We supply robotics courses to vocational schools and university labs, where students programme and load a real arm at their own desks. We need a small six-axis teaching arm for these courses.

1. Quantity is 150 a year. Build cost is at most 650 euro each without the control box, with any tooling paid back in the first year.
2. It carries 1 kg, with the load's centre up to 50 mm beyond the tool face and 20 mm off the tool's axis.
3. Horizontal reach is at least 440 mm from the base axis to the tool face.
4. Every axis reaches 200°/s with that load, from rest, in half a second.
5. The base turns ±180°, the shoulder ±100° and the elbow ±115°. The tool can point any way, bend back 140° from the forearm's line and turn ±180° about itself.
6. Repeatability at the tool face is ±0.5 mm.
7. The tool face follows ISO 9409-1-25-4-M4, to suit our grippers.
8. Our benches have holes for M6 screws on a 240 mm square. The arm must also work standing loose on a desk.
9. The base, with its connectors but without their plugs, fits within 350 x 350 mm. The whole arm weighs at most 17 kg.
10. A separate control box, designed alongside, supplies 48 V DC. No mains voltage may enter the arm.
11. It works indoors at up to 35 °C, six hours a day.
12. After an emergency stop it holds its pose with the load. Tell us what happens in a power cut.
13. A school technician with hex keys must be able to make every routine adjustment without taking the arm apart.

---

**What one kilogram asks of each joint**

I start with the links. At the brief's 440 mm, with the shoulder 277 mm above the desk, the tool could touch the desk no further than 342 mm from the base axis. I take 225 mm from shoulder to elbow, 220 mm to the wrist centre and 50 mm to the tool face. That is 495 mm, and about 400 mm at desk level with the shoulder at its 115° limit.

The load's centre then lies 545 mm from the shoulder, 320 mm from the elbow and 100 mm from the wrist. The load alone asks 9.81 x 0.545 = 5.3 N m, 3.1 N m and 1.0 N m there, and 9.81 x 0.02 = 0.2 N m at the tool. With the links' weight and a start in half a second, I estimate 4.2, 19, 6.4, 1.1, 1.1 and 0.2 N m for axes 1 to 6, still to be tested.

The order is base turn, shoulder, elbow, forearm roll, wrist pitch and tool roll. The last three axes meet in one point, which keeps the students' kinematics simple.

For the reducers I weigh strain-wave sets against toothed belts with small planetary heads. At perhaps 150 euro a set, three strain-wave sets would take 450 of the 650 euro. Belts and stepper motors win, and counted steps from a home sensor on each axis replace encoders.

**A shoulder drive that fills its drum**

The shoulder needs the largest drive, so I keep it off the moving arm and lay it across the turning drum. It is a 60 mm motor with a 10:1 head, followed by a 15 mm belt from 22 to 80 teeth, 36.4:1 in all. At 2.9 of its 4 A it gives 1.65 x 2.9/4 x 36.4 x 0.95 = 41 N m, against 19 needed.

The head is only 28 mm long and made to order. With one of 45 mm the motor's back would lie 83 mm from the middle, outside the drum's 78.5 mm radius.

At stall the belt pulls 41.3/0.0637 = 650 N. An aluminium outrigger therefore carries the shaft's outer end, and a 22 mm thick printed arch holds the head against the belt. Two 30 mm rollers pinch the belt above the drum. They let it pass a 36 mm opening, raise its wrap on the small pulley from about 151° to 190°, and tension it.

The drive and its outrigger take 122 mm of the drum's 147 mm bore, so the base motor cannot go inside. It stands behind the drum on a folded steel console and turns a 108-tooth ring from 20 teeth, giving 1.9 x 5.4 = 10.3 N m against 4.2. The ring sits on a bought 200 mm turntable bearing.

To make room for this motor, the base axis lies 20 mm forward of the plate's middle, and the front feet over the bench holes are only 100 mm from it. On those feet alone I estimate 17.4 N m righting the arm against 14.4 N m from the outstretched arm and its load, and 16.4 with the arm moving at a third of full speed. The plate therefore has four more feet, on corner lugs 300 mm apart. They add 16 x 9.81 x 0.03 = 4.7 N m, and the 0.3 kg of lugs and feet adds 0.3 x 9.81 x 0.15 = 0.4 N m, which makes 22.5 N m.

In 8 mm steel the plate weighs 4.8 kg. In aluminium it would lose 3.1 kg x 9.81 x 0.15 m = 4.6 N m and leave only 17.9 N m against 16.4, so I keep steel.

**Elbow, forearm and wrist**

The upper arm turns between two cheeks, on an 80 mm bearing on one side and a 35 mm one on a hollow aluminium axle on the other. The elbow's motor sits 112 mm up the upper arm, because the elbow itself holds the roll drive. Its 10:1 head and 60:16 belt give 0.42 x 1.6/1.7 x 37.5 x 0.95 = 14 N m against 6.4. It is shut in plastic, so a 40 mm fan cools it.

Forearm roll has its motor in line, with a 10:1 head driving a hollow spindle in two thin bearings 32 mm apart. At 1.1 A it gives 0.4 x 1.1/1.7 x 10 x 0.95 = 2.5 N m against 1.1.

Wrist pitch needs about 11:1. One belt stage from 20 teeth would need a 216-tooth wheel, 138 mm across, on a forearm about 67 mm deep. Two stages of 3 and 3.6:1 through a countershaft give 0.65 x 0.85/2.1 x 10.8 = 2.8 N m against 1.1. The countershaft lies 56 mm from the wrist's axis, so that the nose can swing 165° each way.

The tool motor drives its flange directly. It gives 0.4 N m in bursts, and about 0.26 N m at the mean current its heat allows, against 0.2.

**Printed bodies with machined seats**

Besides two kinds of small roller, turned from acetal, there are 21 shapes in plastic. Moulds at perhaps 5,000 euro each would add 21 x 5,000/150 = 700 euro an arm in the first year, more than the whole budget. I print them in ASA filament. PLA is cheaper but softens near 60 °C, and I let the motors reach 70 °C. Bare metal that hot burns a hand, and protection from it is missed: motors within reach need vented covers, whose cooling and room have to be worked out and tested. The harness outside the drum sweeps to 99 mm from the base axis, and the base motor begins at 103 mm.

ASA shrinks by about 0.5%, so the printed pulleys are drawn that much larger. Bearing seats are bored or milled after printing and dowel holes are drilled. Elbow, forearm and wrist are split lengthwise and stand 0.5 mm open round their bearings or shafts, so that the screws squeeze them.

Metal goes where threads, thin sections or belt loads need it. Flat pieces are laser-cut, the round ones turned and the two outer bearing supports milled. Motors, belts, small pulleys, bearings and connectors are bought.

**Leads through six turning joints**

Four unlike sockets at the back take the motor and sensor leads, so no plug fits the wrong one. Those for the arm run under the plate, rise through the base axis, loop outside from the drum to the far cheek and go on through hollow pivots.

Loose leads would chafe at the roll joint, so flat ones wind 3.5 turns round the spindle like a clock spring. They allow 0.73 of a turn one way and 0.94 the other, for the 0.5 needed. A second spiral at the wrist allows 0.56 and 0.72, for 0.46.

**Building and adjusting it**

Assembly runs from the plate up to the far cheek. The wrist is closed inside the forearm and the forearm inside the elbow, and the finished arm is pushed onto the axle. Then come the shoulder belt, the outrigger and the near cheek. The console follows, with its pulley inside the slack belt, and the hatch closes the drum.

Every belt is tightened from outside: the console slides on its feet, rollers or an idler slide in slots on three belts, and the pitch motor slides on the last. A snap-in hatch opens the shoulder drive.

**Where it stands against the brief**

- Cost: not costed. Printing without moulds, belts instead of strain-wave sets and laser-cut flat pieces serve it. Parts, print hours and assembly, with brakes and covers, have to be priced against the 650 euro before release.
- Payload: every axis covers its estimated need; the needs are to be tested. The tool axis has the least margin.
- Reach: met, 495 mm against 440.
- Speed: to be tested. 200°/s turns the shoulder motor at 33.3 x 36.4 = 1,210 rev/min. At that speed I estimate 34 N m against 19, and 12 against 6.4 at the elbow. Full speed holds only with the arm bolted down.
- Ranges: met, with ±180° at the base, ±115° shoulder for the ±100° asked, ±130° elbow for ±115°, ±165° wrist for 140° and ±180° tool. The forearm's ±180° roll lets the wrist bend to any side, so the tool can point any way within that 165°. The base motor stands 132 mm above the desk, so the controller keeps the folded arm off it, with room for a cover.
- Repeatability: to be tested. The base is the weak axis: one full step is 1.8/5.4 = 0.33°, or 2.9 mm at full reach, so it depends on microstepping.
- Tool face and bench holes: met, with four M4 threads on a 25 mm circle, a 31.5 mm spigot and a 16 mm recess, and with M6 threads on a 240 mm square. The M6 screws come up through the four inner feet into the plate.
- Loose on a desk: to be tested, and at a third of full speed only. There I estimate 22.5 N m righting the arm against 16.4 tipping it, with the corner feet. The controller locks full speed until the arm is set up as bolted down. The buyer has yet to be asked whether a third is enough on a desk; if not, the base must be wider or heavier, for which 350 mm and 17 kg leave little room.
- Base size: met, 340 x 340 mm over the lugs where 350 x 350 is allowed, with the sockets inside that.
- Mass: met as drawn, about 15.3 of 17 kg. Brakes and motor covers may add 1.7 kg at most.
- Supply: met, 48 V at most in the arm.
- Heat over six hours at 35 °C: to be tested, as is creep in the printed arch.
- Holding after a stop: to be tested. The control box gives holding current to shoulder, elbow, roll, wrist and tool. The base gets none, as no weight turns it on a level desk. Without holding current a load off the tool's axis could turn the tool; 1.1 A there holds 0.4 x 1.1/1.7 = 0.26 N m against 0.2.
- Power cut: a safe stop is missed. There are no brakes, since the shoulder motor's back lies only 7.5 mm from the drum's wall. The control box shorts the windings of motors 2 to 5, which lets the empty arm sink slowly, but a loaded arm, or one already moving down, falls. It must be parked before switching off, and nobody may reach under it. Shoulder and elbow need brakes that springs close when power fails, and that a hand can release to free someone or to stand the arm upright for homing. Their room, leads, mass and cost, and how a loaded wrist drops, have to be worked out.
- Adjustment: met for all five belts, whose screws take hex keys of 1.5 to 3 mm from outside. Only the hatch needs a flat blade to open it; a catch that a hex key releases has to replace that if the shoulder drive is to be adjusted routinely.

The model that follows does not have the brakes and motor covers yet. No arm should go to a school before they are in. The holding current, the lock on full speed and the limits that keep the folded arm off the base motor belong to the control box and must come with it.

design.py (build123d, millimetres) builds the pieces and their assembly, and ends with product, the parts list, where each made piece names the folder of its shop programs. Its other words: bodies: what moves as one, the first standing still; joins: how the copies of a body hold; joints: a tree, each at 0 in the pose drawn; flexible: thin and springy; couples: gears, screws, belts and cables; cables: drawn only; order: each copy with the way it comes from, and how far; show: about six seconds of the product at work; carries: the load of its use; yearly: how many are made in a year; spec: the ratings, loads, sizes and flows of such a product; drives: what moves each axis; tools: tool points with their payload. Part 1 of 4:

FILE: design.py
"""Six-axis desk-top teaching arm: printed links, stepper motors and toothed belts."""
import functools
import math
from collections import defaultdict

from build123d import *


# ---------------------------------------------------------------- axes
SHOULDER_Z = 277  # axis 2 above the desk
UPPER_ARM = 225  # axis 2 to axis 3
FOREARM_L = 220  # axis 3 to the wrist centre
HAND = 50  # wrist centre to the tool face
TRAVEL = {"base": 180, "shoulder": 115, "elbow": 130, "roll": 180, "pitch": 165, "tool": 180}  # each way from upright
POSE = {"base": 6, "shoulder": 31, "elbow": -60.5, "roll": 0, "pitch": 0, "tool": 0}
SPEED = 200  # degrees a second

# ---------------------------------------------------------------- common
LEAD = 0.6  # lead-in of seats, spigots and journals
RIM = 0.7  # chamfer of counterbores on a slope
EDGE = 0.4  # cut metal edges that a hand or cable meets are broken by this much
SHRINK, BEADS = 0.005, 0.2  # ASA shrinks by this share, and its beads close an opening by this much more
# Faces of a print that locate metal are drawn as finished: they print small and are bored, milled or drilled to size.
# Its pulleys, and its openings that only clear metal, are drawn as the printer lays them, larger by what they will lose
TIGHT = 0.1  # boring leaves a bearing's seat half of this tight
SLIP = 0.1  # machined seats are this much over the dowel, pilot or flange that slips into them
BOND = 0.1  # printed journals are this much under their bearings, which are bedded on them in epoxy
PINCH = 0.5  # split housings stand this far open round a bearing or spindle, so that their screws squeeze it
SEAT_ROOM = 0.3  # a split seat is this much longer than its bearing is wide
PLAY = 0.2  # a side, between printed pieces
FORK = 40  # inner faces of cheeks and side plates, from the middle plane
RUN = 1  # running gap beside them
CAP_R, CAP_T, CAP_BOLT_R, CAP_BORE = 25, 5, 20.5, 32  # one cap fits four pivots
DOWELS = {"Dowel": (4, 8), "Large dowel": (5, 16)}  # the first locate the halves of a housing, the second cheeks and side plates
MARK = (1, 5, 0.6)  # engraved zero marks: width, length, depth
MAGNET_D, MAGNET_T = 5, 3  # home magnets
BOARD_L, BOARD_W, BOARD_T, BOARD_PITCH, BOARD_HOLE = 24, 12, 1, 18, 2.4  # home sensor board
BOARD_SUNK, HALL_OFFSET = 2.2, 2.8  # its back lies under the face; the switch lies off its middle

# Ball bearings: bore, outside, width
BEARINGS = {"608": (8, 22, 7), "624": (4, 13, 5), "685": (5, 11, 5), "688": (8, 16, 5), "6805": (25, 37, 7), "6807": (35, 47, 7), "6816": (80, 100, 10), "6901": (12, 24, 6)}
PIVOT_D, PIVOT_OD, PIVOT_W = BEARINGS["6807"]
PIVOT_SHOULDER, PIVOT_LIP, PIVOT_BORE, JOURNAL_L = 38.5, 43.5, 27, PIVOT_W - 0.3
ROLL_D, ROLL_OD, ROLL_W = BEARINGS["6805"]
ROLL_SHOULDER, ROLL_LIP = 28.5, 33.5
MAIN_D, MAIN_OD, MAIN_W = BEARINGS["6816"]
MAIN_SHOULDER, MAIN_LIP = 85, 95
IDLER_D, IDLER_OD, IDLER_W = BEARINGS["624"]

# Belt forms: pitch, land inside the pitch line, back, tooth depth, half root, half tip, groove depth, half mouth, half floor, rise of the round tip and floor
T5 = (5, 0.42, 0.58, 1.2, 1.32, 0.89, 1.6, 1.6, 0.95, 0)
GT5 = (5, 0.57, 1.3, 1.9, 1.55, 1.3, 2.1, 1.8, 1.5, 1)
GT2 = (2, 0.25, 0.4, 0.7, 0.6, 0.3, 0.78, 0.68, 0.36, 0)
# Bought pulleys: form, teeth, bore, face, flange diameter and thickness, hub diameter and length, set screw and its length
PULLEYS = {
    "Base pulley": (T5, 20, 8, 12, 36, 1.5, 23, 6, 4, 6),
    "Shoulder pulley": (GT5, 22, 12, 18, 38, 1.5, 26, 6, 4, 5),
    "Elbow pulley": (GT5, 16, 8, 12, 29, 1.5, 18, 6, 4, 5),
    "Wrist pulley": (GT2, 20, 5, 7, 16, 1, 16, 7, 3, 5),
    "Wide wrist pulley": (GT2, 20, 5, 11, 16, 1, 16, 7, 3, 5),
}
NEMA17, NEMA17_PITCH, NEMA17_PILOT, NEMA17_CORNER = 42.3, 31, 22, 4.5
NEMA23, NEMA23_PITCH, NEMA23_PILOT, NEMA23_CORNER = 56.4, 47.14, 38.1, 4
NEMA24 = 60  # with the holes of a NEMA 23
# JST PHR-6 and VHR-4N: width, thickness, pitch, poles, height over the socket, distance from the motor's back
PLUGS = {"Motor plug": (13.8, 4.5, 2, 6, 1.8, 5), "Large motor plug": (15.8, 8.5, 3.96, 4, 8.3, 6.5)}
JACK_PROUD, JACK_WALL = 6, 1.1  # the socket on a motor's back cap
RIBBON_T, RIBBON_W, SENSOR_RIBBON_T, SENSOR_RIBBON_W = 1.2, 4.8, 0.8, 2.4  # flat leads of the motors and sensors beyond axis 4
TIE_T, TIE_W, TIE_HEAD = 1.1, 2.5, (4.6, 3.6)  # cable ties: strap, and the head's width and height
FLAT = 0.5  # depth of the flats on shafts
KEYED, KEY, KEY_PROUD = 12, 4, 1.5  # a 12 mm shaft has a DIN 6885 key instead
HEAD_D, HEAD_L, HEAD_BOLT_R = 36, 27, 14  # 10:1 planetary head of axes 3 and 4
ELBOW_MOTOR_L, ROLL_MOTOR_L = 40, 38  # the roll motor runs well under its rated current, to stay cool in the printed elbow

# ---------------------------------------------------------------- base
FOOT_D, FOOT_H, FOOT_SEAT, FOOT_PITCH, FOOT_THREAD = 40, 10, 2.8, 240, 6  # longer M6 screws from under a bench take the place of the feet's
CORNER_PITCH = 300  # four more feet, on lugs of the plate, steady the arm when it stands loose
PLATE, PLATE_T, PLATE_R, PLATE_BACK = 300, 8, 20, 20  # the plate's middle lies behind axis 1
PLATE_TOP = FOOT_H + PLATE_T
WELL_D, TONGUE = 140, (30, 20)  # cable way on axis 1, and the tongue that carries the home magnet
RISER, RISER_AT = (36, 34), (39, 131)  # cable ways up into the console
TIE_AT, TIE_PITCH, TIE_HOLE, TIE_Z = (38, 105), 18, 4, 6.2  # a cable tie holds each bundle to the plate
LABEL, LABEL_AT, LABEL_T = (47, 38), (-109, 146), 0.5
TABLE_R, TABLE_SPLIT, TABLE_BORE_R, TABLE_T, TABLE_STEP = 100, 87, 74, 10, 1
TABLE_OUTER_BOLT_R, TABLE_INNER_BOLT_R = 93.5, 80.5
RING_TEETH, RING_R, RING_BORE, RING_Z0, RING_Z1 = 108, 87, 60, PLATE_TOP + TABLE_STEP + TABLE_T, 49
RING_TEETH_Z = (30.5, 43.3)
BASE_BELT_Z, BASE_BELT_W, BASE_BELT_TEETH = 36, 10, 124
BASE_SENSOR_R, BASE_SENSOR_Z, MAGNET_SEAT = 50, 21, 1
CONSOLE_T, CONSOLE_BEND, CONSOLE_TOP, CONSOLE_HALF, CONSOLE_FOOT = 2, 2, 56, 69, 84  # behind the drum
CONSOLE_Y0, CONSOLE_Y1, PANEL_HALF, PANEL_Z0 = 99, 166, 64, 20
CONSOLE_BOLTS = [(x, y) for x in (-77.5, 77.5) for y in (110, 155)]
PANEL_Y = CONSOLE_Y1 + CONSOLE_BEND  # inner face of the socket panel
GROMMET_AT, GROMMET_HOLE = (-48, 138), 8  # for the base motor's lead
# Four unlike GX sockets, so that no plug fits another's: thread, pins, their diameter, x, rating
SOCKETS = {"Turret socket": (20, 8, 1.5, -50, "250 V, 5 A"), "Arm socket": (16, 8, 1, -22, "125 V, 5 A"),
           "Wrist socket": (16, 9, 1, 22, "125 V, 4 A"), "Signal socket": (20, 15, 1, 50, "125 V, 3 A")}
GX = {16: (11.5, 19, 7.5, 13.2, 18, 3.8), 20: (13, 24, 8.5, 17, 23, 5.5)}  # front, flange, back, bore, nut's flats, radius of the pins
SOCKET_Z, SOCKET_CUP = 36, 4.5
BASE_MOTOR_L, CONSOLE_SLIDE = 76, 6  # the console slides on its feet to tighten the belt
CLINCH = (5.4, 0.9, 7.9, 2)  # M4 press nut: shank and its length, body and its height

# ---------------------------------------------------------------- turret
DRUM_R, DRUM_WALL, DRUM_TOP = 78.5, 5, 145
DRUM_FLOOR_R, DRUM_FLOOR_T, DRUM_RIM_R, DRUM_RIM_T, DRUM_BOLT_R = 60, 6, 62, 10, 66
DRUM_BOLT_ANGLES = (10, 53, 127, 170, 233, 307)
DRIVE_Z, DRIVE_FACE, DRIVE_HEAD_L, DRIVE_MOTOR_L = 95, -18, 28, 56  # shoulder motor with its 10:1 head
DRIVE_BACK = DRIVE_FACE + DRIVE_HEAD_L + DRIVE_MOTOR_L
CRADLE_Y, CRADLE_TOP, CRADLE_HALF = (-17, 5), 160, (52, 24)  # its arch rises into the hollow deck: half widths at the drum's top and at its own
HATCH, HATCH_R, HATCH_TAB, HATCH_T, HATCH_GAP = (63, 68), 9, (38, 7), 2.5, 0.6
OUTRIGGER, OUTRIGGER_R, OUTRIGGER_RELIEF, OUTRIGGER_WAIST = (57, 57, 8), 5, 20, (36, 12)  # outer bearing of the shoulder pulley
SPACER = (5.3, 10, 30)  # four stand between it and the gear head
HATCH_OPENING, JAMB_Y, LATCH_T, LATCH_W, BARB = (60.8, 61), -56, 1.8, 16, 0.7
HARNESS_D, HARNESS_ANGLE, HARNESS_Z, HARNESS_RISE, HARNESS_IN_Z = 13, 158, 110, 45, 235
DECK_RIM_Z, DECK_TOP, DECK_TOP_R, DECK_BOLT_R = 156, 171, 58, 68
CHEEK_R, CHEEK_FULLNESS = 65, {-1: 4.5, 1: 2.3}  # the near cheek is flat outside, the far one crowned
CHEEK_ROWS = [  # height, half width, thickness, blend from the drum's round to a full section
    (145, 67.5, 38.5, 0), (157, 67.2, 38.4, 0.03), (169, 63.5, 37.8, 0.18), (181, 57, 36.6, 0.42), (193, 51.8, 35.2, 0.66), (205, 49, 33.8, 0.85),
    (217, 48.5, 32.6, 0.96), (229, 50, 31.7, 1), (241, 54.6, 31.2, 1), (253, 60.4, 31, 1), (265, 63.9, 31, 1), (SHOULDER_Z, CHEEK_R, 31, 1)]
CHEEK_BOLT, CHEEK_TIE, CHEEK_DOWEL = (54, 153.5), (45, 163), (42, 152)  # across into the deck (x, z)
CHEEK_NOTCH, CHEEK_NOTCH_AT = (5, 2), (53.5, 52, 160.5)  # over the outer screws: width and height; x, floor and z
CHEEK_HOLLOW = {-1: 34, 1: 46}  # height of the hollow in each leg
RETAINER_T, RETAINER_R, RETAINER_BOLT_R, RETAINER_ANGLES = 3, 61.5, 57, (90, 244, 296)
MAIN_Y = FORK + RETAINER_T  # the main bearing begins here, on the near side
SHOULDER_CAP_R, SHOULDER_CAP_Y, SHOULDER_CAP_BOLT_R, SHOULDER_CAP_DISH_R = 49, 90, 33.5, 27
AXLE_FLANGE_R, AXLE_FLANGE_T, AXLE_BOLT, AXLE_SEAT_Y = 42, 5, 25.5, 37
FAR_BOSS_Y, SHOULDER_SENSOR_R = 80, 52
ROLLER_D, ROLLER_LIP, ROLLER_LIP_D, ROLLER_SHIM = 30, 1.5, 19, (8, 12, 2)  # 30 is the least that a 5GT belt may be bent backwards round
IDLER_X, IDLER_DROP = -22, 11  # the fixed roller of each belt; the rollers' axles lie under the slot
CARRIER_T, CARRIER_EDGES, CARRIER_ENDS, CARRIER_LOCK = 10, (-8, 6, 17), (-10, 12.5), 7.5  # steel carriers, about their axles: foot, step, top
SLIDER_NOSE, SLIDER_TAIL, SLIDER_PITCH, SLIDER_HEEL = 7.5, 5, 12.5, 4.5  # beyond the axle; before, between and behind the two lock screws
TAKE_UP, SLACK = {"Shoulder": 5, "Elbow": 3.5}, 5  # a slider's travel each way; the belt's two runs stay apart
SHOULDER_SLOT_Z, SHOULDER_SLOT_Y, SHOULDER_SLOT_END = 203, 66, 31
SHOULDER_TEETH, SHOULDER_BELT_Y, SHOULDER_BELT_W, SHOULDER_BELT_TEETH = 80, -31, 15, 132

# ---------------------------------------------------------------- upper arm, from axis 2
HUB_R, HUB_TOP, HUB_TOP_HALF, HUB_NEAR_Y, HUB_WALL, HUB_BORE = 64, 68, 46, -22, 7, 54
CASE_FLANK = [(HUB_TOP_HALF, HUB_TOP), (40, 90), (38.7, 112), (39.3, 135), (41.5, 160)]
CASE_PEGS, PEG_D, PEG_L = [(-38, 3.5), (38, 3.5)], 6, 3
PEG_FLOAT = 0.5  # the first peg locates the motor case; the second clocks it, in a slot that reaches this far each way
CASE_BOLTS, CASE_CLEARANCE = [(x, y) for x in (-31, 31) for y in (-11, 18)], 4.8  # M4, in holes of ISO 273 coarse
CROTCH_R, CROTCH_HALF, EAR_R = 90.5, 29.5, 82  # room for the roll motor's swing
ELBOW_DRIVE_Z, ELBOW_DRIVE_FACE, BULKHEAD_T = 112, -19, 5
SIDE_END_Z, SIDE_END_R, SIDE_WAIST = 105, 37, (41.5, 165)
SIDE_EDGE = [(0, 0), (0.33, 0.5), (0.62, 2.4), (0.85, 6.2), (1, 12)]  # share of the thickness, inset of the outline
NEAR_SIDE_T, FAR_SIDE_T = (21, 25), (20, 31)  # at the lower end and at the elbow
NEAR_SIDE_BOLTS = [(s * x, z) for s in (-1, 1) for x, z in ((20, 98), (21, 137))]
FAR_SIDE_BOLTS = [(s * x, z) for s in (-1, 1) for x, z in ((26.5, 98), (21, 137))]  # the lower pair stands wider, clear of the motor
SIDE_DOWELS = [(-31.5, 118), (31.5, 118)]
NEAR_BOSS_Y, ELBOW_BEARING_Y, ELBOW_SENSOR_R = 75, 43, 36
BLOCK, BLOCK_R, BLOCK_PITCH, BLOCK_Y, BLOCK_RELIEF = (34, 22, 7), 4, 24, -48, 13  # outer bearing of the elbow pulley
ELBOW_SLOT_Z, ELBOW_SLOT_Y, ELBOW_SLOT_END = 169, 55, 21
FAN, FAN_T, FAN_PITCH, FAN_BORE, FAN_HUB, FAN_Z, FAN_Y = 40, 10, 32, 37.4, 21, 171, 60.5
SHROUD_Y, SHROUD_T, SHROUD_POST = 40.25, 1.25, 8  # closes the fan's pocket, so that its air goes to the elbow motor
DUCT_W, AIR_WAY = 28, (50, 17)  # to that motor's back, and along both its sides to the vents
DUCT_DEEP, FAN_PLUG, FAN_PLUG_AT = 14.5, (6, 5.5, 16), (10, 136)
PLUG_ROOM_W, PLUG_ROOM = 36, [(33, 8), (27.5, DUCT_DEEP)]  # under that motor, for its plug and the leads that pass it: radius and depth of two steps
ELBOW_TEETH, ELBOW_BELT_Y, ELBOW_BELT_W, ELBOW_BELT_TEETH = 60, -34, 10, 90

# ---------------------------------------------------------------- elbow and forearm, from axis 3
ELBOW_R, ELBOW_NEAR_Y, ELBOW_WALL, ELBOW_BACK, SEAM, SEAM_GAP, NECK_R = 49, -25, 6, -68, 75.5, 1.2, 28.3
ELBOW_ROWS = [  # along, half depth, near side, far side, fullness
    (ELBOW_BACK, 30.5, -24.5, 28.8, 4.7), (-54, 34.2, -24.5, 30.8, 5.3), (-38, 37.6, -24.5, 32.5, 5.8), (-19, 41.5, -24.4, 34.5, 6), (0, 43.5, -25.5, 35.5, 6),
    (19, 41.8, -27.5, 35.3, 5.6), (38, 35.8, -29, 33.2, 4.6), (57, 30.8, -29.2, 30.4, 3), (SEAM, NECK_R, -NECK_R, NECK_R, 2)]
NECK_STEP = (53, 59)  # the collar steps down to the flat beside the pulley
ELBOW_BOLTS = [(s * x, z) for s in (-1, 1) for x, z in ((22.5, 66), (27, 45), (26.5, -55))]
ELBOW_LIPS = (17, 21.5, 25.5)  # of the nuts' pockets, from the middle plane
ELBOW_DOWELS = [(-35, -24), (35, -24)]
ELBOW_PINCH, FOREARM_PINCH = (12, SEAM + 1), (SEAM, 150)  # the halves stand open along these stretches of z, and touch elsewhere
ROLL_DRIVE_FACE, MOTOR_PLATE, MOTOR_PLATE_T = -15, (52, 40), 6
BARREL_ROOM_Z = (-6.5, 30)  # the hollow between that plate's groove and the spindle's bearings
MOTOR_PLATE_BOLT_X, MOTOR_PLATE_THREAD = 20, 8  # two M3 threads in its far edge
MOTOR_PLATE_CLEARANCE = 3.6  # ISO 273 coarse, so that the plate settles in line with the spindle
COLLAR, COLLAR_R, COLLAR_T, COLLAR_BOLTS = (58, 51), 11, 3, [(x, y) for x in (-25, 25) for y in (-6, 6)]
SPINDLE_Z, SPINDLE_BORE, SPINDLE_FLOOR, SPINDLE_COLLAR = (-6, 104), 14, 17, (40, 65)
SPINDLE_SET_Z, SPINDLE_IN, SPINDLE_OUT, SPINDLE_BOLT_Z, SPINDLE_WAY = 4, 24.5, 95, 98, 10
BUSH = (7.5, 8, 12.5, 1.2)  # covers both edges of a cable hole: bore, shank's length, flange and its thickness
# The flat leads wind round the spindle like a clock spring, 420 long, in a cage. It lets the spindle turn 0.73 of a turn one way and 0.94 the other
CAGE_R, CAGE_WALL, CAGE_Z, CAGE_CHEEK, CAGE_LIPS, CAGE_TURNS = 26, 2, (-3, 13), 1.5, (13.5, 18), 3.5
CAGE_GATE, CAGE_TIE_Y, SPINDLE_TIE_Z = 4, 20, 14.5  # its outer end comes in along a rib and is tied to it, its inner end to the spindle
SPINDLE_SQUARE, SPINDLE_SQUARE_Z = 22, 76  # the forearm's halves clamp on these four flats
ROLL_SENSOR_Z, ROLL_SENSOR_Y = 57.5, 16.8
WRIST_FORK, WRIST_SIDE, FORK_END_R, CROTCH_Z = 27.6, 37.5, 27.5, 166.5
FOREARM_ROWS = [
    (SEAM + SEAM_GAP, NECK_R, -NECK_R, NECK_R, 2), (98, 29.6, -31.3, 31.3, 2.7), (120, 31, -34.4, 34.4, 3.7), (142, 32.3, -36.6, 36.6, 4.8),
    (164, 33.2, -37.4, 37.4, 6), (186, 34.2, -WRIST_SIDE, WRIST_SIDE, 7.3), (208, 35.4, -WRIST_SIDE, WRIST_SIDE, 8),
    (230, 36, -WRIST_SIDE, WRIST_SIDE, 8), (252, 36, -WRIST_SIDE, WRIST_SIDE, 8)]
FOREARM_BOLTS, FOREARM_BOLT_Y = [(x, z) for x in (-24.7, 24.7) for z in (119, 158)], 32.5
FOREARM_TIE_Z, FOREARM_TIE_Y = 154, (-34.5, 32)  # a fifth screw, between motor and countershaft: seats of its head and nut
FOREARM_DOWELS = [(-21, 90), (21, 90)]
PITCH_MOTOR_L, PITCH_MOTOR_FACE, PITCH_BULKHEAD_T, PITCH_SLIDE = 60, 21, 4, 2.4
COUNTER_Z = 164
COUNTER_D, COUNTER_HALF, COUNTER_FAR, COUNTER_FLAT_L, COUNTER_CHAMFER, SHIM_T = 5, 56, 54, 9, 0.3, 0.8
LARGE_TEETH, LARGE_FLANGE_R, FIRST_BELT_W, FIRST_BELT_TEETH = 60, 23.5, 6, 78  # belt and flange leave a key its way to the motor's screws
LARGE_HUB_R, LARGE_HOLES = 9.5, (5.5, 2)  # two holes in its hub: radius, diameter
PULLEY_HUB_FLATS, PULLEY_HUB_L, PULLEY_HUB_SET, PULLEY_HUB_CHAMFER, PULLEY_COVER = 12, 15, 12, 0.3, 1.2  # a brass hexagon inside it takes the set screws
WRIST_TEETH, WRIST_FLANGE_R, SECOND_BELT_W, SECOND_BELT_TEETH = 72, 24.8, 10, 106
FIRST_BELT_Y, SECOND_BELT_Y = (WRIST_SIDE + SHIM_T + 1.5 + width / 2 for width in (FIRST_BELT_W, SECOND_BELT_W))
LOOP_ANGLE, LOOP_Y = 202, 44.5
SLEEVE_D, SLEEVE_HOLE, SLEEVE_GRIP = 6.4, 8, (8.4, 5, 10, 2)  # a rubber grommet grips their sleeve there: shank and its length, flange and its thickness
WRIST_IDLER_Z, WRIST_TAKE_UP = 188, 4
WRIST_JACK_Y, WRIST_JACK_L, WRIST_LUG_X, WRIST_BOSS_Y = -33.5, 16, 28, 52
WRIST_SLIDER, WRIST_SLIDER_T, WRIST_SLIDER_Y = (8, 12), 3, 31.5  # the idler's screw clamps the fork between this plate and a large washer, which both bridge the slot
IDLER_SHIM = (4, 8, 0.3)  # DIN 988; keeps that washer off the idler's outer ring

# ---------------------------------------------------------------- wrist, from axis 5
WRIST_R, WRIST_HALF, NOSE_R, NOSE_TOP, WRIST_BEARING_Y, WRIST_BORE = 37.5, 27, 26.5, 45, 28.5, 19
WRIST_BOLTS = [(x, z) for x in (-30.3, 30.3) for z in (-9, 9)]
WRIST_DOWELS, WRIST_PINCH = [(-22.5, 23), (22.5, 23)], (-WRIST_R, NOSE_TOP)
# Under the far cap the flat leads wind round a reel on the wrist like a clock spring, 170 long. It lets the wrist turn 0.56 of a turn one way and 0.72 the other
REEL_R, REEL_BORE, REEL_Y, REEL_GAP, REEL_TURNS = 6, 8, (39.5, 52.5), 0.4, 2.5
WRIST_HUB_Y, WRIST_HUB_JOINT, WRIST_HUB_BOLT_R, WRIST_HUB_ANGLE = 54, 33.8, 14, 20
TOOL_MOTOR_L, TOOL_MOTOR_FACE, TOOL_BEARING_Z, PITCH_SENSOR_R = 38, 17, 30, 27.5
TOOL_SEAT = (TOOL_BEARING_Z - SEAT_ROOM, TOOL_BEARING_Z + ROLL_W)
TOOL_MOTOR_ROOM = 0.4  # behind the motor: more than its bearing has, so that the bearing takes a push on the tool
TOOL_SENSOR_Y, TOOL_SENSOR_Z, WRIST_WAY_Y = 13.5, 23.5, 25
TOOL_R, TOOL_UNDER, TOOL_SET_Z, TOOL_END, TOOL_JOURNAL = 17.5, 41.3, 39.2, 22, ROLL_D + 0.01
# ISO 9409-1-25-4-M4: centring diameter h8, recess H7 and the depth of both; pin hole H7 and its depth; threads
TOOL_PILOT, TOOL_RECESS, TOOL_STEP, TOOL_DOWEL, TOOL_DOWEL_L, TOOL_BOLT_R, TOOL_THREAD = 31.5, 16, 4, 4, 6, 12.5, 7

# ---------------------------------------------------------------- the links' frames
TURRET = Location()
BASE = Rot(0, 0, -POSE["base"])
ARM = Pos(0, 0, SHOULDER_Z) * Rot(0, POSE["shoulder"], 0)
ELBOW = ARM * Pos(0, 0, UPPER_ARM) * Rot(0, POSE["elbow"], 0)
FOREARM = ELBOW * Rot(0, 0, POSE["roll"])
WRIST = FOREARM * Pos(0, 0, FOREARM_L) * Rot(0, POSE["pitch"], 0)
FLANGE = WRIST * Rot(0, 0, POSE["tool"])
FRAME = {"base": BASE, "base rotor": BASE, "turret": TURRET, "shoulder rotor": TURRET, "upper arm": ARM, "elbow rotor": ARM, "elbow": ELBOW,
         "forearm": FOREARM, "pitch rotor": FOREARM, "countershaft": FOREARM, "wrist": WRIST, "flange": FLANGE}
NEAR, FAR, UP, DOWN, LEFT, RIGHT = (0, -1, 0), (0, 1, 0), (0, 0, 1), (0, 0, -1), (-1, 0, 0), (1, 0, 0)
CUT, KEEP = Mode.SUBTRACT, Mode.INTERSECT


# ---------------------------------------------------------------- places and features
def at(point, way=UP, across=None):
    """A place whose z points along way."""
    return Location(Plane(point, across or (UP if abs(way[0]) > 0.9 else RIGHT), way))


def pivot(way, x=0, z=0):
    """An axis across a link: its z counts from the middle plane toward that side."""
    return at((x, 0, z), way)


def side(y):
    """A sketch plane across a link: its x and y are the link's x and z, and it faces the near side."""
    return Plane((0, y, 0), RIGHT, NEAR)


def polar(r, degrees):
    return r * math.cos(math.radians(degrees)), r * math.sin(math.radians(degrees))


def ring_of(r, angles=(45, 135, 225, 315)):
    return [polar(r, a) for a in angles]


def square_of(pitch):
    return ring_of(pitch / math.sqrt(2))


def opening(size, play=PLAY):
    """An opening as the printer lays it, to leave that play a side round metal of that size."""
    return round(size * (1 + SHRINK) + BEADS + 2 * play, 1)


def on_top(points, z, way=UP):
    return [at((x, y, z), way) for x, y in points]


def on_side(points, y, z0=0, way=None):
    return [at((x, y, z0 + z), way or (NEAR if y < 0 else FAR)) for x, z in points]


def section(profile):
    return Face(Wire.make_polygon([(r, 0, z) for r, z in profile]))


def turn(profile, place=Location(), mode=Mode.ADD):
    """Revolves a profile of (radius, along) about a place's z."""
    revolve(place * section(profile), Axis(place), mode=mode)


def bore(profile, place=Location()):
    """Cuts a stepped bore; the profile is its wall, from one end to the other."""
    turn([(0, profile[0][1]), *profile, (0, profile[-1][1])], place, CUT)


def mouth(d, start, end):
    """The wall of a seat with its lead-in."""
    return [(d / 2 + LEAD, start), (d / 2, start + math.copysign(LEAD, end - start)), (d / 2, end)]


def spigot(d, start, end):
    """The wall of a journal or spigot with its lead-in at the free end."""
    return [(d / 2, start), (d / 2, end - math.copysign(LEAD, end - start)), (d / 2 - LEAD, end)]


def rods(places, d, start, end, mode=CUT):
    """A round hole or boss at each place, between two heights along its z."""
    add([p * Solid.make_cylinder(d / 2, abs(end - start), Plane.XY.offset(min(start, end))) for p in places], mode=mode)


def block(xs, ys, zs, mode=Mode.ADD, place=Location()):
    low = [min(v) for v in (xs, ys, zs)]
    add(place * Solid.make_box(*(abs(b - a) for a, b in (xs, ys, zs)), Plane(low)), mode=mode)


def drilled(place, d, depth):
    """A hole that ends in the point of a 118 degree drill."""
    turn([(0, 0), (d / 2, 0), (d / 2, -depth), (0, -depth - 0.3 * d)], place, CUT)


def blind_threads(places, d, depth):
    """Threads of that depth, with two pitches of drilled hole under them."""
    for place in places:
        drilled(place, d - PITCH[d], depth + 2 * PITCH[d])
    rods(places, d, 0, -depth)


def zero_mark(part, point, way):
    """Engraves a tick where a ray from point along way leaves the piece."""
    skin, normal = max(part.part.find_intersection_points(Axis(point, way)), key=lambda hit: hit[0].dot(Vector(way)))
    width, length, depth = MARK
    block((-width / 2, width / 2), (-length / 2, length / 2), (-depth, 2), CUT, at(skin, tuple(normal), tuple(Vector(UP).cross(normal))))


def motor_outline(size, corner, play=0):
    h, c = size / 2 + play, size / 2 + play - corner
    return Face(Wire.make_polygon([(h, -c), (h, c), (c, h), (-c, h), (-h, c), (-h, -c), (-c, -h), (c, -h)]))


def hexagon(flats, z):
    return Pos(0, 0, z) * Face(Wire.make_polygon(ring_of(flats / math.sqrt(3), range(0, 360, 60))))


def motor_pocket(place, depth, play, size=NEMA17, corner=NEMA17_CORNER):
    """Room for a motor whose face lies at place."""
    extrude(place * motor_outline(size, corner, play), depth, dir=-Plane(place).z_dir, mode=CUT)


def rounded_body(rows):
    """A smooth solid along z through rows of (z, half depth, y0, y1, fullness)."""
    wires = []
    for z, half, y0, y1, n in rows:
        ways = [polar(1, 90 + a) for a in range(0, 360, 15)]
        ways = [(u, v, (abs(u) ** n + abs(v) ** n) ** (-1 / n)) for u, v in ways]
        points = [Vector(half * u * r, (y0 + y1) / 2 + (y1 - y0) / 2 * v * r, z) for u, v, r in ways]
        wires.append(Wire([Edge.make_spline(points, periodic=True, parameters=list(range(len(points) + 1)))]))
    return Solid.make_loft(wires)


def dowel_seats(points, way, y, piece, spare=0):
    """Holes for half of each dowel, from a face at y into the piece along way: place, diameter, depth."""
    d, length = DOWELS[piece]
    return [(place, d + SLIP, length / 2 + spare) for place in on_side(points, y, way=way)]


def core_seats(points):
    """In both faces of the deck or the motor case."""
    return dowel_seats(points, FAR, -FORK, "Large dowel") + dowel_seats(points, NEAR, FORK, "Large dowel")


def flank_seats(points, way):
    """In a cheek or side plate."""
    return dowel_seats(points, way, way[1] * FORK, "Large dowel", 0.25)


def split_seats(points, way, pinch):
    """In one half of a housing."""
    return dowel_seats(points, way, -PINCH if way == NEAR and pinch[0] < points[0][1] < pinch[1] else 0, "Dowel", 0.25 if way == NEAR else 0)


def dowel_holes(seats):
    """They are drilled to size after printing."""
    for place, d, depth in seats:
        turn([(0, 0), *mouth(d, 0, depth), (0, depth + 0.3 * d)], place, CUT)


def keep_half(way, dowels, pinch):
    """Keeps one half of a housing that is split on its middle plane; its dowels push in, and the halves shut them in.
    pinch: the stretch of z along which the near half stands back."""
    block((-300, 300), (0, -300 * way[1]), (-300, 300), CUT)
    if way == NEAR:
        block((-300, 300), (0, -PINCH), pinch, CUT)
    dowel_holes(split_seats(dowels, way, pinch))


# ---------------------------------------------------------------- belts
def pitch_radius(form, teeth):
    return form[0] * teeth / math.tau


def domed(left, middle, right, dome):
    """A tooth's tip or a groove's floor."""
    return Edge.make_three_point_arc(left, middle, right) if dome else Edge.make_line(left, right)


def toothed(form, teeth, grow=0):
    """The outline of a pulley, with a groove on its x axis. grow: the share by which a print is drawn larger, to shrink onto its belt's pitch."""
    _, land, _, _, _, _, depth, top, floor, dome = form
    r, edges = pitch_radius(form, teeth) * (1 + grow) - land, []
    low = r - depth + dome
    point = lambda radius, angle: (radius * math.cos(angle), radius * math.sin(angle), 0)
    for k in range(teeth):
        a, b = math.tau * k / teeth, math.tau * (k + 1) / teeth
        groove = [point(r, a - top / r), point(low, a - floor / low), point(r - depth, a), point(low, a + floor / low), point(r, a + top / r)]
        edges += [Edge.make_line(*groove[:2]), domed(*groove[1:4], dome), Edge.make_line(*groove[3:])]
        edges.append(Edge.make_three_point_arc(groove[-1], point(r, (a + b) / 2), point(r, b - top / r)))
    return Face(Wire(edges))


def teeth_across(form, teeth, y0, y1):
    """The teeth of a printed pulley."""
    extrude(side(max(y0, y1)) * toothed(form, teeth, SHRINK), abs(y1 - y0), dir=NEAR)


class Belt:
    """An endless belt, anticlockwise round wheels (x, y, pitch radius); an idler on its back has a negative radius.
    The first wheel is printed: the belt lies on it as it is drawn, and is measured round it as it has shrunk.
    One wheel or idler slides between two limits until the belt is taut. groove: the angle of a groove of the first wheel."""

    def __init__(self, form, teeth, width, wheels, limits, groove):
        self.form, self.teeth, self.width = form, teeth, width
        slack, tight = limits
        for _ in range(40):
            self.setting = (slack + tight) / 2
            self.lay(wheels(self.setting))
            slack, tight = (self.setting, tight) if self.length < teeth * form[0] else (slack, self.setting)
        self.first = (math.radians(groove) - self.arcs[0][0] + math.pi / 2) * self.radii[0] % form[0]

    def lay(self, wheels):
        self.radii, self.arcs, self.length = [r for _, _, r in wheels], [], 0
        self.wheels = [(*wheels[0][:2], self.radii[0] * (1 + SHRINK)), *wheels[1:]]
        pairs = list(zip(self.wheels, self.wheels[1:] + self.wheels[:1]))
        gaps = [math.dist(a[:2], b[:2]) for a, b in pairs]
        headings = [math.atan2(b[1] - a[1], b[0] - a[0]) + math.asin((a[2] - b[2]) / gap) for (a, b), gap in zip(pairs, gaps)]
        for k, ((a, b), gap, r) in enumerate(zip(pairs, gaps, self.radii)):
            wrap = abs(r) * (math.copysign(1, r) * (headings[k] - headings[k - 1]) % math.tau)
            self.arcs.append((headings[k - 1], self.length, wrap))
            self.length += wrap + math.sqrt(gap ** 2 - (a[2] - b[2]) ** 2)

    def point(self, s, h):
        """s along the pitch line and h outside it."""
        s %= self.length
        (x, y, r), rolling, (heading, start, wrap) = [wheel for wheel in zip(self.wheels, self.radii, self.arcs) if wheel[2][1] <= s][-1]
        heading, run = heading + min(s - start, wrap) / rolling, max(s - start - wrap, 0)
        return x + (r + h) * math.sin(heading) + run * math.cos(heading), y - (r + h) * math.cos(heading) + run * math.sin(heading), 0

    def groove(self, k):
        """The angle at which wheel k must have a groove."""
        heading, start, _ = self.arcs[k]
        return math.degrees(heading + (self.first - start) % self.form[0] / self.radii[k]) - 90


def idler_radius(form, d):
    return -(d / 2 + form[2])


def pinched(teeth, z, slot_z, pulley, drive_z):
    """The wheels of a belt that two rollers pinch under its large pulley."""
    back, axle_z = idler_radius(GT5, ROLLER_D), slot_z - IDLER_DROP
    return lambda x: [(0, z, pitch_radius(GT5, teeth)), (IDLER_X, axle_z, back), (0, drive_z, pitch_radius(GT5, PULLEYS[pulley][1])), (x, axle_z, back)]


WRIST_SMALL = pitch_radius(GT2, 20)
BASE_BELT = Belt(T5, BASE_BELT_TEETH, BASE_BELT_W, lambda y: [(0, 0, pitch_radius(T5, RING_TEETH)), (0, y, pitch_radius(T5, 20))], (110, 150), POSE["base"])
SHOULDER_BELT = Belt(GT5, SHOULDER_BELT_TEETH, SHOULDER_BELT_W, pinched(SHOULDER_TEETH, SHOULDER_Z, SHOULDER_SLOT_Z, "Shoulder pulley", DRIVE_Z), (40, 15), -POSE["shoulder"])
ELBOW_BELT = Belt(GT5, ELBOW_BELT_TEETH, ELBOW_BELT_W, pinched(ELBOW_TEETH, UPPER_ARM, ELBOW_SLOT_Z, "Elbow pulley", ELBOW_DRIVE_Z), (30, 15), -POSE["elbow"])
SECOND_BELT = Belt(GT2, SECOND_BELT_TEETH, SECOND_BELT_W, lambda x: [
    (0, FOREARM_L, pitch_radius(GT2, WRIST_TEETH)), (0, COUNTER_Z, WRIST_SMALL), (x, WRIST_IDLER_Z, idler_radius(GT2, IDLER_OD))], (19, 10), -POSE["pitch"])
FIRST_BELT = Belt(GT2, FIRST_BELT_TEETH, FIRST_BELT_W, lambda z: [(0, COUNTER_Z, pitch_radius(GT2, LARGE_TEETH)), (0, z, WRIST_SMALL)], (135, 120), SECOND_BELT.groove(1))
BASE_MOTOR_Y, PITCH_MOTOR_Z, WRIST_IDLER_X = BASE_BELT.setting, FIRST_BELT.setting, SECOND_BELT.setting


# ---------------------------------------------------------------- screws, inserts and other small standard parts
HEADS = {"Cap screw": {3: (5.5, 3, 2.5), 4: (7, 4, 3), 5: (8.5, 5, 4)}, "Button screw": {3: (5.7, 1.65, 2), 6: (10.5, 3.3, 4), 8: (14, 4.4, 5)}}  # diameter, height, key
STANDARD = {"Cap screw": "ISO4762", "Button screw": "ISO7380", "Sunk screw": "ISO10642", "Set screw": "ISO4026",
            "Nut": "ISO4032", "Lock nut": "ISO10511", "Washer": "ISO7089", "Insert": "INSERT", "Press nut": "CLINCH"}
NUT_FLATS, NUT_HEIGHT = {3: 5.5}, {"Nut": {3: 2.4}, "Lock nut": {3: 4}}
WASHER, LARGE_WASHER = (4.3, 9, 0.8), (4.3, 12, 1)  # M4: bore, outside, thickness
WASHER_T = WASHER[2]
CLEARANCE = {3: 3.4, 4: 4.5, 5: 5.5, 6: 6.6}
PITCH = {3: 0.5, 4: 0.7, 5: 0.8, 6: 1, 8: 1.25, 16: 1, 20: 1}
INSERT_L = {3: 6, 4: 8}
PLACES, MEMBERS, PRESSED = defaultdict(list), defaultdict(list), []


class Parts:
    """Copies of one small part on a link, which go in along their own z."""

    def __init__(self, piece, link, places):
        self.piece, self.link, self.places, self.names = piece, link, list(places), []
        for place in self.places:
            PLACES[piece].append(FRAME[link] * place)
            self.names.append(f"{piece}-{len(PLACES[piece])}")
        MEMBERS[link] += self.names


class Screws(Parts):
    """A pattern of screws. Each place is the seat of a head; grip is the way from there to the thread.
    into: the printed piece whose heat-set inserts take them; nut: the kind of nut that does."""

    def __init__(self, link, d, length, places, grip=0, into=None, nut=None, kind="Cap screw"):
        super().__init__(f"{kind} M{d}x{length}", link, places)
        self.d, self.length, self.grip = d, length, grip
        self.mouths = [p * Pos(0, 0, -grip) for p in self.places]
        if into:
            self.inserts = Parts(f"Insert M{d}x{INSERT_L[d]}", link, self.mouths)
            PRESSED.extend([name, into, "press"] for name in self.inserts.names)
        if nut:
            self.nuts = Parts(f"{nut} M{d}", link, [p * Rot(180, 0, 0) for p in self.mouths])


def screw_holes(screws, sink=0, through=None, about=None, clearance=None):
    """Clearance holes, ISO 273 medium unless their size is given, with counterbores that reach sink above the seats.
    about: the middle of a pattern in a metal piece; each hole then reaches further out by as much as the print shrinks toward it."""
    tools = []
    for place in screws.places:
        x, y, _ = (place.inverse() * Pos(about)).position * -SHRINK / 2 if about else (0, 0, 0)
        d, head = (size / 2 + math.hypot(x, y) for size in (clearance or CLEARANCE[screws.d], HEADS["Cap screw"][screws.d][0] + 0.8))
        wall = [(d, -(through or screws.grip) - 0.01), (d, 0)] + ([(head, 0), (head, sink)] if sink else [])
        tools.append(place * Pos(x, y) * Solid.revolve(section([(0, wall[0][1]), *wall, (0, wall[-1][1])]), 360, Axis.Z))
    add(tools, mode=CUT)


def insert_holes(screws):
    rods(screws.mouths, screws.d + 1, 0, -max(INSERT_L[screws.d], screws.length - screws.grip) - 1)


def nut_pockets(screws, deep):
    """The screws' holes in the piece that holds their nuts."""
    rods(screws.mouths, CLEARANCE[screws.d], 0, screws.grip / 2 + 1)
    for place in screws.nuts.places:
        extrude(place * hexagon(NUT_FLATS[screws.d] + 2 * PLAY, 0), deep, dir=Plane(place).z_dir, mode=CUT)


def cap_screws(link, way, y, host, x=0, z=0):
    return Screws(link, 3, 8, on_side(ring_of(CAP_BOLT_R), way[1] * (y + 2), z), 2, host)


def pulley_place(name, way, belt_y, z, angle):
    """A bought pulley across a link: its hub's end points along way, and its first set screw stands at angle."""
    _, _, _, face, _, flange, _, hub, _, _ = PULLEYS[name]
    c, s = polar(1, angle)
    return at((0, belt_y + way[1] * (hub + flange + face / 2), z), (0, -way[1], 0), (c, 0, s))


def clocked(motor, pulley):
    """Turns a motor's shaft so that its flat lies under the pulley's first set screw."""
    x = Plane(motor.inverse() * pulley).x_dir
    return Rot(0, 0, math.degrees(math.atan2(x.Y, x.X)))


def set_screws(link, name, place):
    """A pulley's two set screws; the first bears on the shaft's flat or key."""
    _, _, hole, _, _, _, _, hub, d, length = PULLEYS[name]
    seats = [at((hole / 2 + (KEY_PROUD if hole == KEYED else -FLAT) + length, 0, hub / 2), RIGHT), at((0, hole / 2 + length, hub / 2), FAR)]
    return Screws(link, d, length, [place * p for p in seats], kind="Set screw")


class Sensor:
    """A home sensor board in a face of a link, and the magnet that passes it on the next link, north pole out. face: its z points into the material."""

    def __init__(self, link, face, magnet_link, magnet):
        self.face, self.place, self.magnet_place = face, face * Pos(0, 0, BOARD_SUNK), magnet
        self.board = Parts("Home sensor board", link, [self.place])
        self.screws = Parts("Board screw", link, [self.place * at((s * BOARD_PITCH / 2, 0, 0), DOWN) for s in (-1, 1)])
        self.magnet = Parts("Home magnet", magnet_link, [magnet])


def sensor_pocket(sensor, window, before=1, play=0.3):
    """The board's pocket, the pilot holes of its screws, and a window for its parts and plug."""
    x, y = BOARD_L / 2 + play, BOARD_W / 2 + play
    block((-x, x), (-y, y), (-before, BOARD_SUNK + BOARD_T), CUT, sensor.face)
    block((-6, 6), (-y, y), (0, window), CUT, sensor.face)
    rods(sensor.screws.places, 1.75, 0, -7.5)


def magnet_pocket(sensor):
    rods([sensor.magnet_place], opening(MAGNET_D, 0.1), 1, -MAGNET_T)


def dowels(link, points, y=0, way=NEAR, piece="Dowel"):
    """Dowels across a joint at y, which go in from that side."""
    return Parts(piece, link, on_side(points, y - way[1] * DOWELS[piece][1] / 2, way=way))


def motor_place(point, way, jack):
    """A motor whose shaft points along way, and the socket on its back cap along jack."""
    return at(point, way, tuple(Vector(way).cross(Vector(jack))))


def plug_of(size):
    return "Motor plug" if size == NEMA17 else "Large motor plug"


def jack_place(size, length):
    """The mouth of a motor's socket."""
    return at((0, -size / 2 - JACK_PROUD, PLUGS[plug_of(size)][5] - length), NEAR)


def motor_plug(link, motor, host, length, size=NEMA17):
    plug = Parts(plug_of(size), link, [motor * jack_place(size, length)])
    PRESSED.append([plug.names[0], host, "press"])
    return plug


# Base
FEET = [(x, PLATE_BACK + y) for pitch in (FOOT_PITCH, CORNER_PITCH) for x, y in square_of(pitch)]
FOOT_SCREWS = Screws("base", FOOT_THREAD, 10, on_top(FEET, FOOT_H - FOOT_SEAT, DOWN), kind="Button screw")
TABLE_SCREWS = Screws("base", 4, 16, on_top(ring_of(TABLE_OUTER_BOLT_R), PLATE_TOP + TABLE_T), kind="Sunk screw")
TIES = Parts("Cable tie", "base", on_top([(s * TIE_AT[0], TIE_AT[1]) for s in (-1, 1)], 0))
TIE_HOLES = [(s * TIE_AT[0] + t * TIE_PITCH / 2, TIE_AT[1]) for s in (-1, 1) for t in (-1, 1)]
CONSOLE_WASHERS = Parts("Washer M4", "base", on_top(CONSOLE_BOLTS, PLATE_TOP + CONSOLE_T))
CONSOLE_SCREWS = Screws("base", 4, 10, on_top(CONSOLE_BOLTS, PLATE_TOP + CONSOLE_T + WASHER_T))
BASE_MOTOR = motor_place((0, BASE_MOTOR_Y, CONSOLE_TOP), DOWN, LEFT)
BASE_PLUG = motor_plug("base", BASE_MOTOR, "Base motor-1", BASE_MOTOR_L, NEMA23)
BASE_MOTOR_BOLTS = [(x, BASE_MOTOR_Y + y) for x, y in square_of(NEMA23_PITCH)]
BASE_MOTOR_SCREWS = Screws("base", 4, 10, on_top(BASE_MOTOR_BOLTS, CONSOLE_TOP + 5))
BASE_MOTOR_NUTS = Parts("Press nut M4", "base", on_top(BASE_MOTOR_BOLTS, CONSOLE_TOP - CONSOLE_T, DOWN))
PRESSED.extend([name, "Console-1", "press"] for name in BASE_MOTOR_NUTS.names)
BASE_PULLEY = at((0, BASE_MOTOR_Y, BASE_BELT_Z + 13.5), DOWN, (*polar(1, BASE_BELT.groove(1)), 0))
BASE_PULLEY_SCREWS = set_screws("base rotor", "Base pulley", BASE_PULLEY)
SOCKET_AT = {name: at((x, PANEL_Y, SOCKET_Z), FAR) for name, (_, _, _, x, _) in SOCKETS.items()}
BASE_SENSOR = Sensor("turret", at((BASE_SENSOR_R - HALL_OFFSET, 0, BASE_SENSOR_Z), UP, FAR), "base", at((BASE_SENSOR_R, 0, PLATE_TOP - MAGNET_SEAT + MAGNET_T)))

# Turret
RING_SCREWS = Screws("turret", 4, 25, on_top(ring_of(TABLE_INNER_BOLT_R), RING_Z1 - 4.5), RING_Z1 - 4.5 - RING_Z0)
DRUM_SCREWS = Screws("turret", 4, 14, on_top(ring_of(DRUM_BOLT_R, DRUM_BOLT_ANGLES), RING_Z1 + DRUM_FLOOR_T), DRUM_FLOOR_T, "Base ring-1")
DRIVE_SCREWS = Screws("turret", 5, 70, on_side(square_of(NEMA23_PITCH), DRIVE_BACK + 4, DRIVE_Z), 4)

DECK_SCREWS = Screws("turret", 4, 16, on_top(ring_of(DECK_BOLT_R, (-20, 0, 20, 160, 180, 200)), DRUM_TOP + 9), 9, "Drum-1")
CHEEK_SCREWS = {way: Screws("turret", 4, 16, on_side([(s * CHEEK_BOLT[0], CHEEK_BOLT[1]) for s in (-1, 1)], way[1] * (FORK + 8)), 8, "Deck-1") for way in (NEAR, FAR)}
CHEEK_DOWELS = [(s * CHEEK_DOWEL[0], CHEEK_DOWEL[1]) for s in (-1, 1)]
CHEEK_PINS = [dowels("turret", CHEEK_DOWELS, way[1] * FORK, way, "Large dowel") for way in (NEAR, FAR)]
CHEEK_TIES = {way: Screws("turret", 4, 20, on_side([(s * CHEEK_TIE[0], CHEEK_TIE[1]) for s in (-1, 1)], way[1] * (FORK + 13)), 13, "Deck-1") for way in (NEAR, FAR)}
RETAINER_BOLTS = ring_of(RETAINER_BOLT_R, RETAINER_ANGLES)
RETAINER_SCREWS = Screws("turret", 3, 16, on_side(RETAINER_BOLTS, -MAIN_Y - 13, SHOULDER_Z), 13)
AXLE_BOLTS = square_of(2 * AXLE_BOLT)
AXLE_SCREWS = Screws("turret", 4, 20, on_side(AXLE_BOLTS, FORK + AXLE_FLANGE_T + 15.3, SHOULDER_Z), 15.3)
FAR_CAP_SCREWS = cap_screws("turret", FAR, FAR_BOSS_Y, "Far cheek-1", z=SHOULDER_Z)
SHOULDER_DRIVE = motor_place((0, DRIVE_FACE, DRIVE_Z), NEAR, UP)
SHOULDER_PLUG = motor_plug("turret", SHOULDER_DRIVE, "Shoulder motor-1", DRIVE_BACK - DRIVE_FACE, NEMA24)
OUTRIGGER_Y, OUTRIGGER_BOLTS = DRIVE_FACE - SPACER[2], square_of(NEMA23_PITCH)
OUTRIGGER_SPACERS = Parts("Spacer", "turret", on_side(OUTRIGGER_BOLTS, DRIVE_FACE, DRIVE_Z))
OUTRIGGER_SCREWS = Screws("turret", 5, 50, on_side(OUTRIGGER_BOLTS, OUTRIGGER_Y - OUTRIGGER[2], DRIVE_Z))
SHOULDER_PULLEY = pulley_place("Shoulder pulley", NEAR, SHOULDER_BELT_Y, DRIVE_Z, SHOULDER_BELT.groove(2))
SHOULDER_PULLEY_SCREWS = set_screws("shoulder rotor", "Shoulder pulley", SHOULDER_PULLEY)
SHOULDER_SENSOR = Sensor("turret", at((0, FORK, SHOULDER_Z + SHOULDER_SENSOR_R), FAR), "upper arm", at((0, FORK - RUN, SHOULDER_SENSOR_R + HALL_OFFSET), FAR))


class Tensioner:
    """Two rollers that pinch a belt, on steel carriers sunk in a near side: one carrier is fixed, the other is a slider that a jack screw pushes and two screws lock.
    reach: from the slider's axle back to its first lock screw; stack: bearings in a roller; lengths: of axles, lock screws and jack screw."""

    def __init__(self, name, link, host, belt, z, seat_y, end, reach, stack, lengths, jack_mouth):
        self.name, self.link, self.z, self.seat_y, self.end, self.x, self.width = name, link, z, seat_y, end, belt.setting, belt.width + ROLLER_LIP
        self.lock_x = [-reach, SLIDER_PITCH - reach]
        self.ends = (-reach - SLIDER_TAIL, self.lock_x[1] + SLIDER_HEEL, SLIDER_NOSE)
        axles = [(IDLER_X, z - IDLER_DROP), (self.x, z - IDLER_DROP)]
        locks = [(IDLER_X + CARRIER_LOCK, z), *[(self.x + x, z) for x in self.lock_x]]
        inner, wide = ROLLER_SHIM[2] - FORK, BEARINGS["608"][2]
        self.carrier, self.slider = (Parts(piece, link, on_side([axle], -FORK)) for piece, axle in zip(("Idler carrier", f"{name} slider"), axles))
        self.washers = Parts("Large washer", link, on_side(locks, -seat_y))
        self.locks = Screws(link, 4, lengths[1], on_side(locks, -seat_y - LARGE_WASHER[2]))
        self.shims = Parts("Roller shim", link, on_side(axles, -FORK, way=FAR))
        self.rollers = Parts(f"{name} roller", link, on_side(axles, inner - ROLLER_LIP, way=FAR))
        self.bearings = [Parts("Idler bearing 608", link, on_side(axles, inner + k * wide, way=FAR)) for k in range(stack)]
        PRESSED.extend([bearing, roller, "press"] for layer in self.bearings for bearing, roller in zip(layer.names, self.rollers.names))
        self.axles = Screws(link, 8, lengths[0], on_side(axles, inner + stack * wide, way=FAR), kind="Button screw")
        top = self.x + self.ends[1] + lengths[2]
        self.jack = Screws(link, 4, lengths[2], [at((top, -FORK - CARRIER_T / 2, z), RIGHT)], top - jack_mouth, host, kind="Set screw")


# At the motor's stall the belt presses on a roller with 640 N: 220 MPa in its M8 axle, which is drawn tight on steel, and 6 MPa under a lock screw's washer.
SHOULDER_IDLERS = Tensioner("Shoulder", "turret", "Near cheek-1", SHOULDER_BELT, SHOULDER_SLOT_Z, SHOULDER_SLOT_Y, SHOULDER_SLOT_END, 25.5, 2, (25, 25, 30), 46)

# Upper arm
JOURNAL_END = MAIN_Y + MAIN_W - 0.4
SHOULDER_CAP_SCREWS = Screws("upper arm", 4, 40, on_side(ring_of(SHOULDER_CAP_BOLT_R), -85), 85 - JOURNAL_END, "Arm hub-1")
CASE_SCREWS = Screws("upper arm", 4, 20, on_top(CASE_BOLTS, HUB_TOP + 12), 12, "Arm hub-1")
NEAR_SIDE_SCREWS = Screws("upper arm", 4, 25, on_side(NEAR_SIDE_BOLTS, -FORK - 17), 17, "Motor case-1")
FAR_SIDE_SCREWS = Screws("upper arm", 4, 20, on_side(FAR_SIDE_BOLTS, FORK + 13), 13, "Motor case-1")
SIDE_PINS = [dowels("upper arm", SIDE_DOWELS, way[1] * FORK, way, "Large dowel") for way in (NEAR, FAR)]
ELBOW_DRIVE = motor_place((0, ELBOW_DRIVE_FACE, ELBOW_DRIVE_Z), NEAR, DOWN)  # its lead turns straight into the case, out of the far side plate's way
ELBOW_PLUG = motor_plug("upper arm", ELBOW_DRIVE, "Elbow motor-1", HEAD_L + ELBOW_MOTOR_L)
HEAD_BOLTS = ring_of(HEAD_BOLT_R, (0, 90, 180, 270))
ELBOW_DRIVE_SCREWS = Screws("upper arm", 3, 10, on_side(HEAD_BOLTS, ELBOW_DRIVE_FACE - BULKHEAD_T, ELBOW_DRIVE_Z), BULKHEAD_T, kind="Button screw")
ELBOW_PULLEY = pulley_place("Elbow pulley", NEAR, ELBOW_BELT_Y, ELBOW_DRIVE_Z, ELBOW_BELT.groove(2))
ELBOW_PULLEY_SCREWS = set_screws("elbow rotor", "Elbow pulley", ELBOW_PULLEY)
BLOCK_BOLTS = [(s * BLOCK_PITCH / 2, 0) for s in (-1, 1)]
BLOCK_SCREWS = Screws("upper arm", 4, 12, on_side(BLOCK_BOLTS, BLOCK_Y - BLOCK[2] - 5.5, ELBOW_DRIVE_Z), 5.5)
FAN_PLACE = at((0, FAN_Y - FAN_T, FAN_Z), FAR, LEFT)
FAN_SCREWS = Screws("upper arm", 3, 20, on_side(square_of(FAN_PITCH), FAN_Y + 3, FAN_Z), 3 + FAN_T, "Fan shroud-1", kind="Button screw")
ELBOW_CAP_SCREWS = {NEAR: cap_screws("upper arm", NEAR, NEAR_BOSS_Y, "Near side plate-1", z=UPPER_ARM), FAR: cap_screws("upper arm", FAR, FAR_BOSS_Y, "Far side plate-1", z=UPPER_ARM)}
ELBOW_IDLERS = Tensioner("Elbow", "upper arm", "Near side plate-1", ELBOW_BELT, ELBOW_SLOT_Z, ELBOW_SLOT_Y, ELBOW_SLOT_END, 16, 1, (20, 14, 20), 39.5)
ELBOW_SENSOR = Sensor("upper arm", at((0, FORK, UPPER_ARM + ELBOW_SENSOR_R), FAR), "elbow", at((0, FORK - RUN, ELBOW_SENSOR_R + HALL_OFFSET), FAR))

# Elbow
ELBOW_SCREWS = Screws("elbow", 3, 35, on_side(ELBOW_BOLTS, -16), 31, nut="Nut")
ELBOW_PINS = dowels("elbow", ELBOW_DOWELS)
ROLL_DRIVE = at((0, 0, ROLL_DRIVE_FACE))
ROLL_MOTOR = motor_place((0, 0, ROLL_DRIVE_FACE), UP, FAR)
ROLL_PLUG = motor_plug("elbow", ROLL_MOTOR, "Roll motor-1", HEAD_L + ROLL_MOTOR_L)
ROLL_DRIVE_SCREWS = Screws("elbow", 3, 10, on_top(HEAD_BOLTS, ROLL_DRIVE_FACE + MOTOR_PLATE_T), kind="Button screw")
MOTOR_PLATE_BOLTS = [(s * MOTOR_PLATE_BOLT_X, MOTOR_PLATE_T / 2) for s in (-1, 1)]
MOTOR_PLATE_SCREWS = Screws("elbow", 3, 20, on_side(MOTOR_PLATE_BOLTS, MOTOR_PLATE[1] / 2 + 14, ROLL_DRIVE_FACE), 14)
GROOVE = (opening(MOTOR_PLATE[0]), MOTOR_PLATE[1] / 2, opening(MOTOR_PLATE_T, 0.1))  # for that plate, in the far half: length, depth as milled, width
GROOVE_AT = (0, 0, ROLL_DRIVE_FACE + MOTOR_PLATE_T / 2)
COLLAR_SCREWS = {way: Screws("elbow", 3, 8, on_top([p for p in COLLAR_BOLTS if p[1] * way[1] > 0], ELBOW_BACK - COLLAR_T, DOWN), COLLAR_T, host, kind="Button screw")
                 for way, host in ((NEAR, "Elbow near half-1"), (FAR, "Elbow far half-1"))}
ROLL_BEARING_Z = (SPINDLE_COLLAR[0] - ROLL_W, SPINDLE_COLLAR[1])
ROLL_SEATS = [(ROLL_BEARING_Z[0], SPINDLE_COLLAR[0] + SEAT_ROOM), (SPINDLE_COLLAR[1] - SEAT_ROOM, SPINDLE_COLLAR[1] + ROLL_W)]
CAGE_MIDDLE, CAGE_ENDS = sum(CAGE_Z) / 2, (CAGE_Z[0] - CAGE_CHEEK, CAGE_Z[1] + CAGE_CHEEK)
CAGE_TIE = Parts("Cage tie", "elbow", [at((-CAGE_R - CAGE_WALL, CAGE_TIE_Y, CAGE_MIDDLE), LEFT)])
ROLL_SENSOR = Sensor("elbow", at((0, ROLL_SENSOR_Y, ROLL_SENSOR_Z), FAR, LEFT), "forearm", at((0, ROLL_SHOULDER / 2 + 0.5, ROLL_SENSOR_Z - HALL_OFFSET), FAR))

# Forearm
SPINDLE_SET_SCREWS = Screws("forearm", 4, 8, [at((4 - FLAT + 8, 0, SPINDLE_SET_Z), RIGHT), at((0, 4 + 8, SPINDLE_SET_Z), FAR)], kind="Set screw")
SPINDLE_SCREW = Screws("forearm", 4, 16, on_side([(0, SPINDLE_BOLT_Z)], SPINDLE_BORE / 2 + 16.2), 12)
CABLE_BUSHES = Parts("Cable bush", "forearm", [at((0, way[1] * ROLL_D / 2, z), way) for way, z in ((FAR, SPINDLE_IN), (NEAR, SPINDLE_OUT))])
PRESSED.extend([name, "Spindle-1", "press"] for name in CABLE_BUSHES.names)
SPINDLE_TIE = Parts("Spindle tie", "forearm", [Pos(0, 0, SPINDLE_TIE_Z)])
FOREARM_PINS = dowels("forearm", FOREARM_DOWELS)
FOREARM_SCREWS = Screws("forearm", 3, 70, on_side(FOREARM_BOLTS, -FOREARM_BOLT_Y), 2 * FOREARM_BOLT_Y, nut="Lock nut")
FOREARM_TIE = Screws("forearm", 3, 70, on_side([(0, FOREARM_TIE_Z)], FOREARM_TIE_Y[0]), FOREARM_TIE_Y[1] - FOREARM_TIE_Y[0], nut="Nut")
PITCH_MOTOR = motor_place((0, PITCH_MOTOR_FACE, PITCH_MOTOR_Z), FAR, DOWN)
PITCH_PLUG = motor_plug("forearm", PITCH_MOTOR, "Pitch motor-1", PITCH_MOTOR_L)
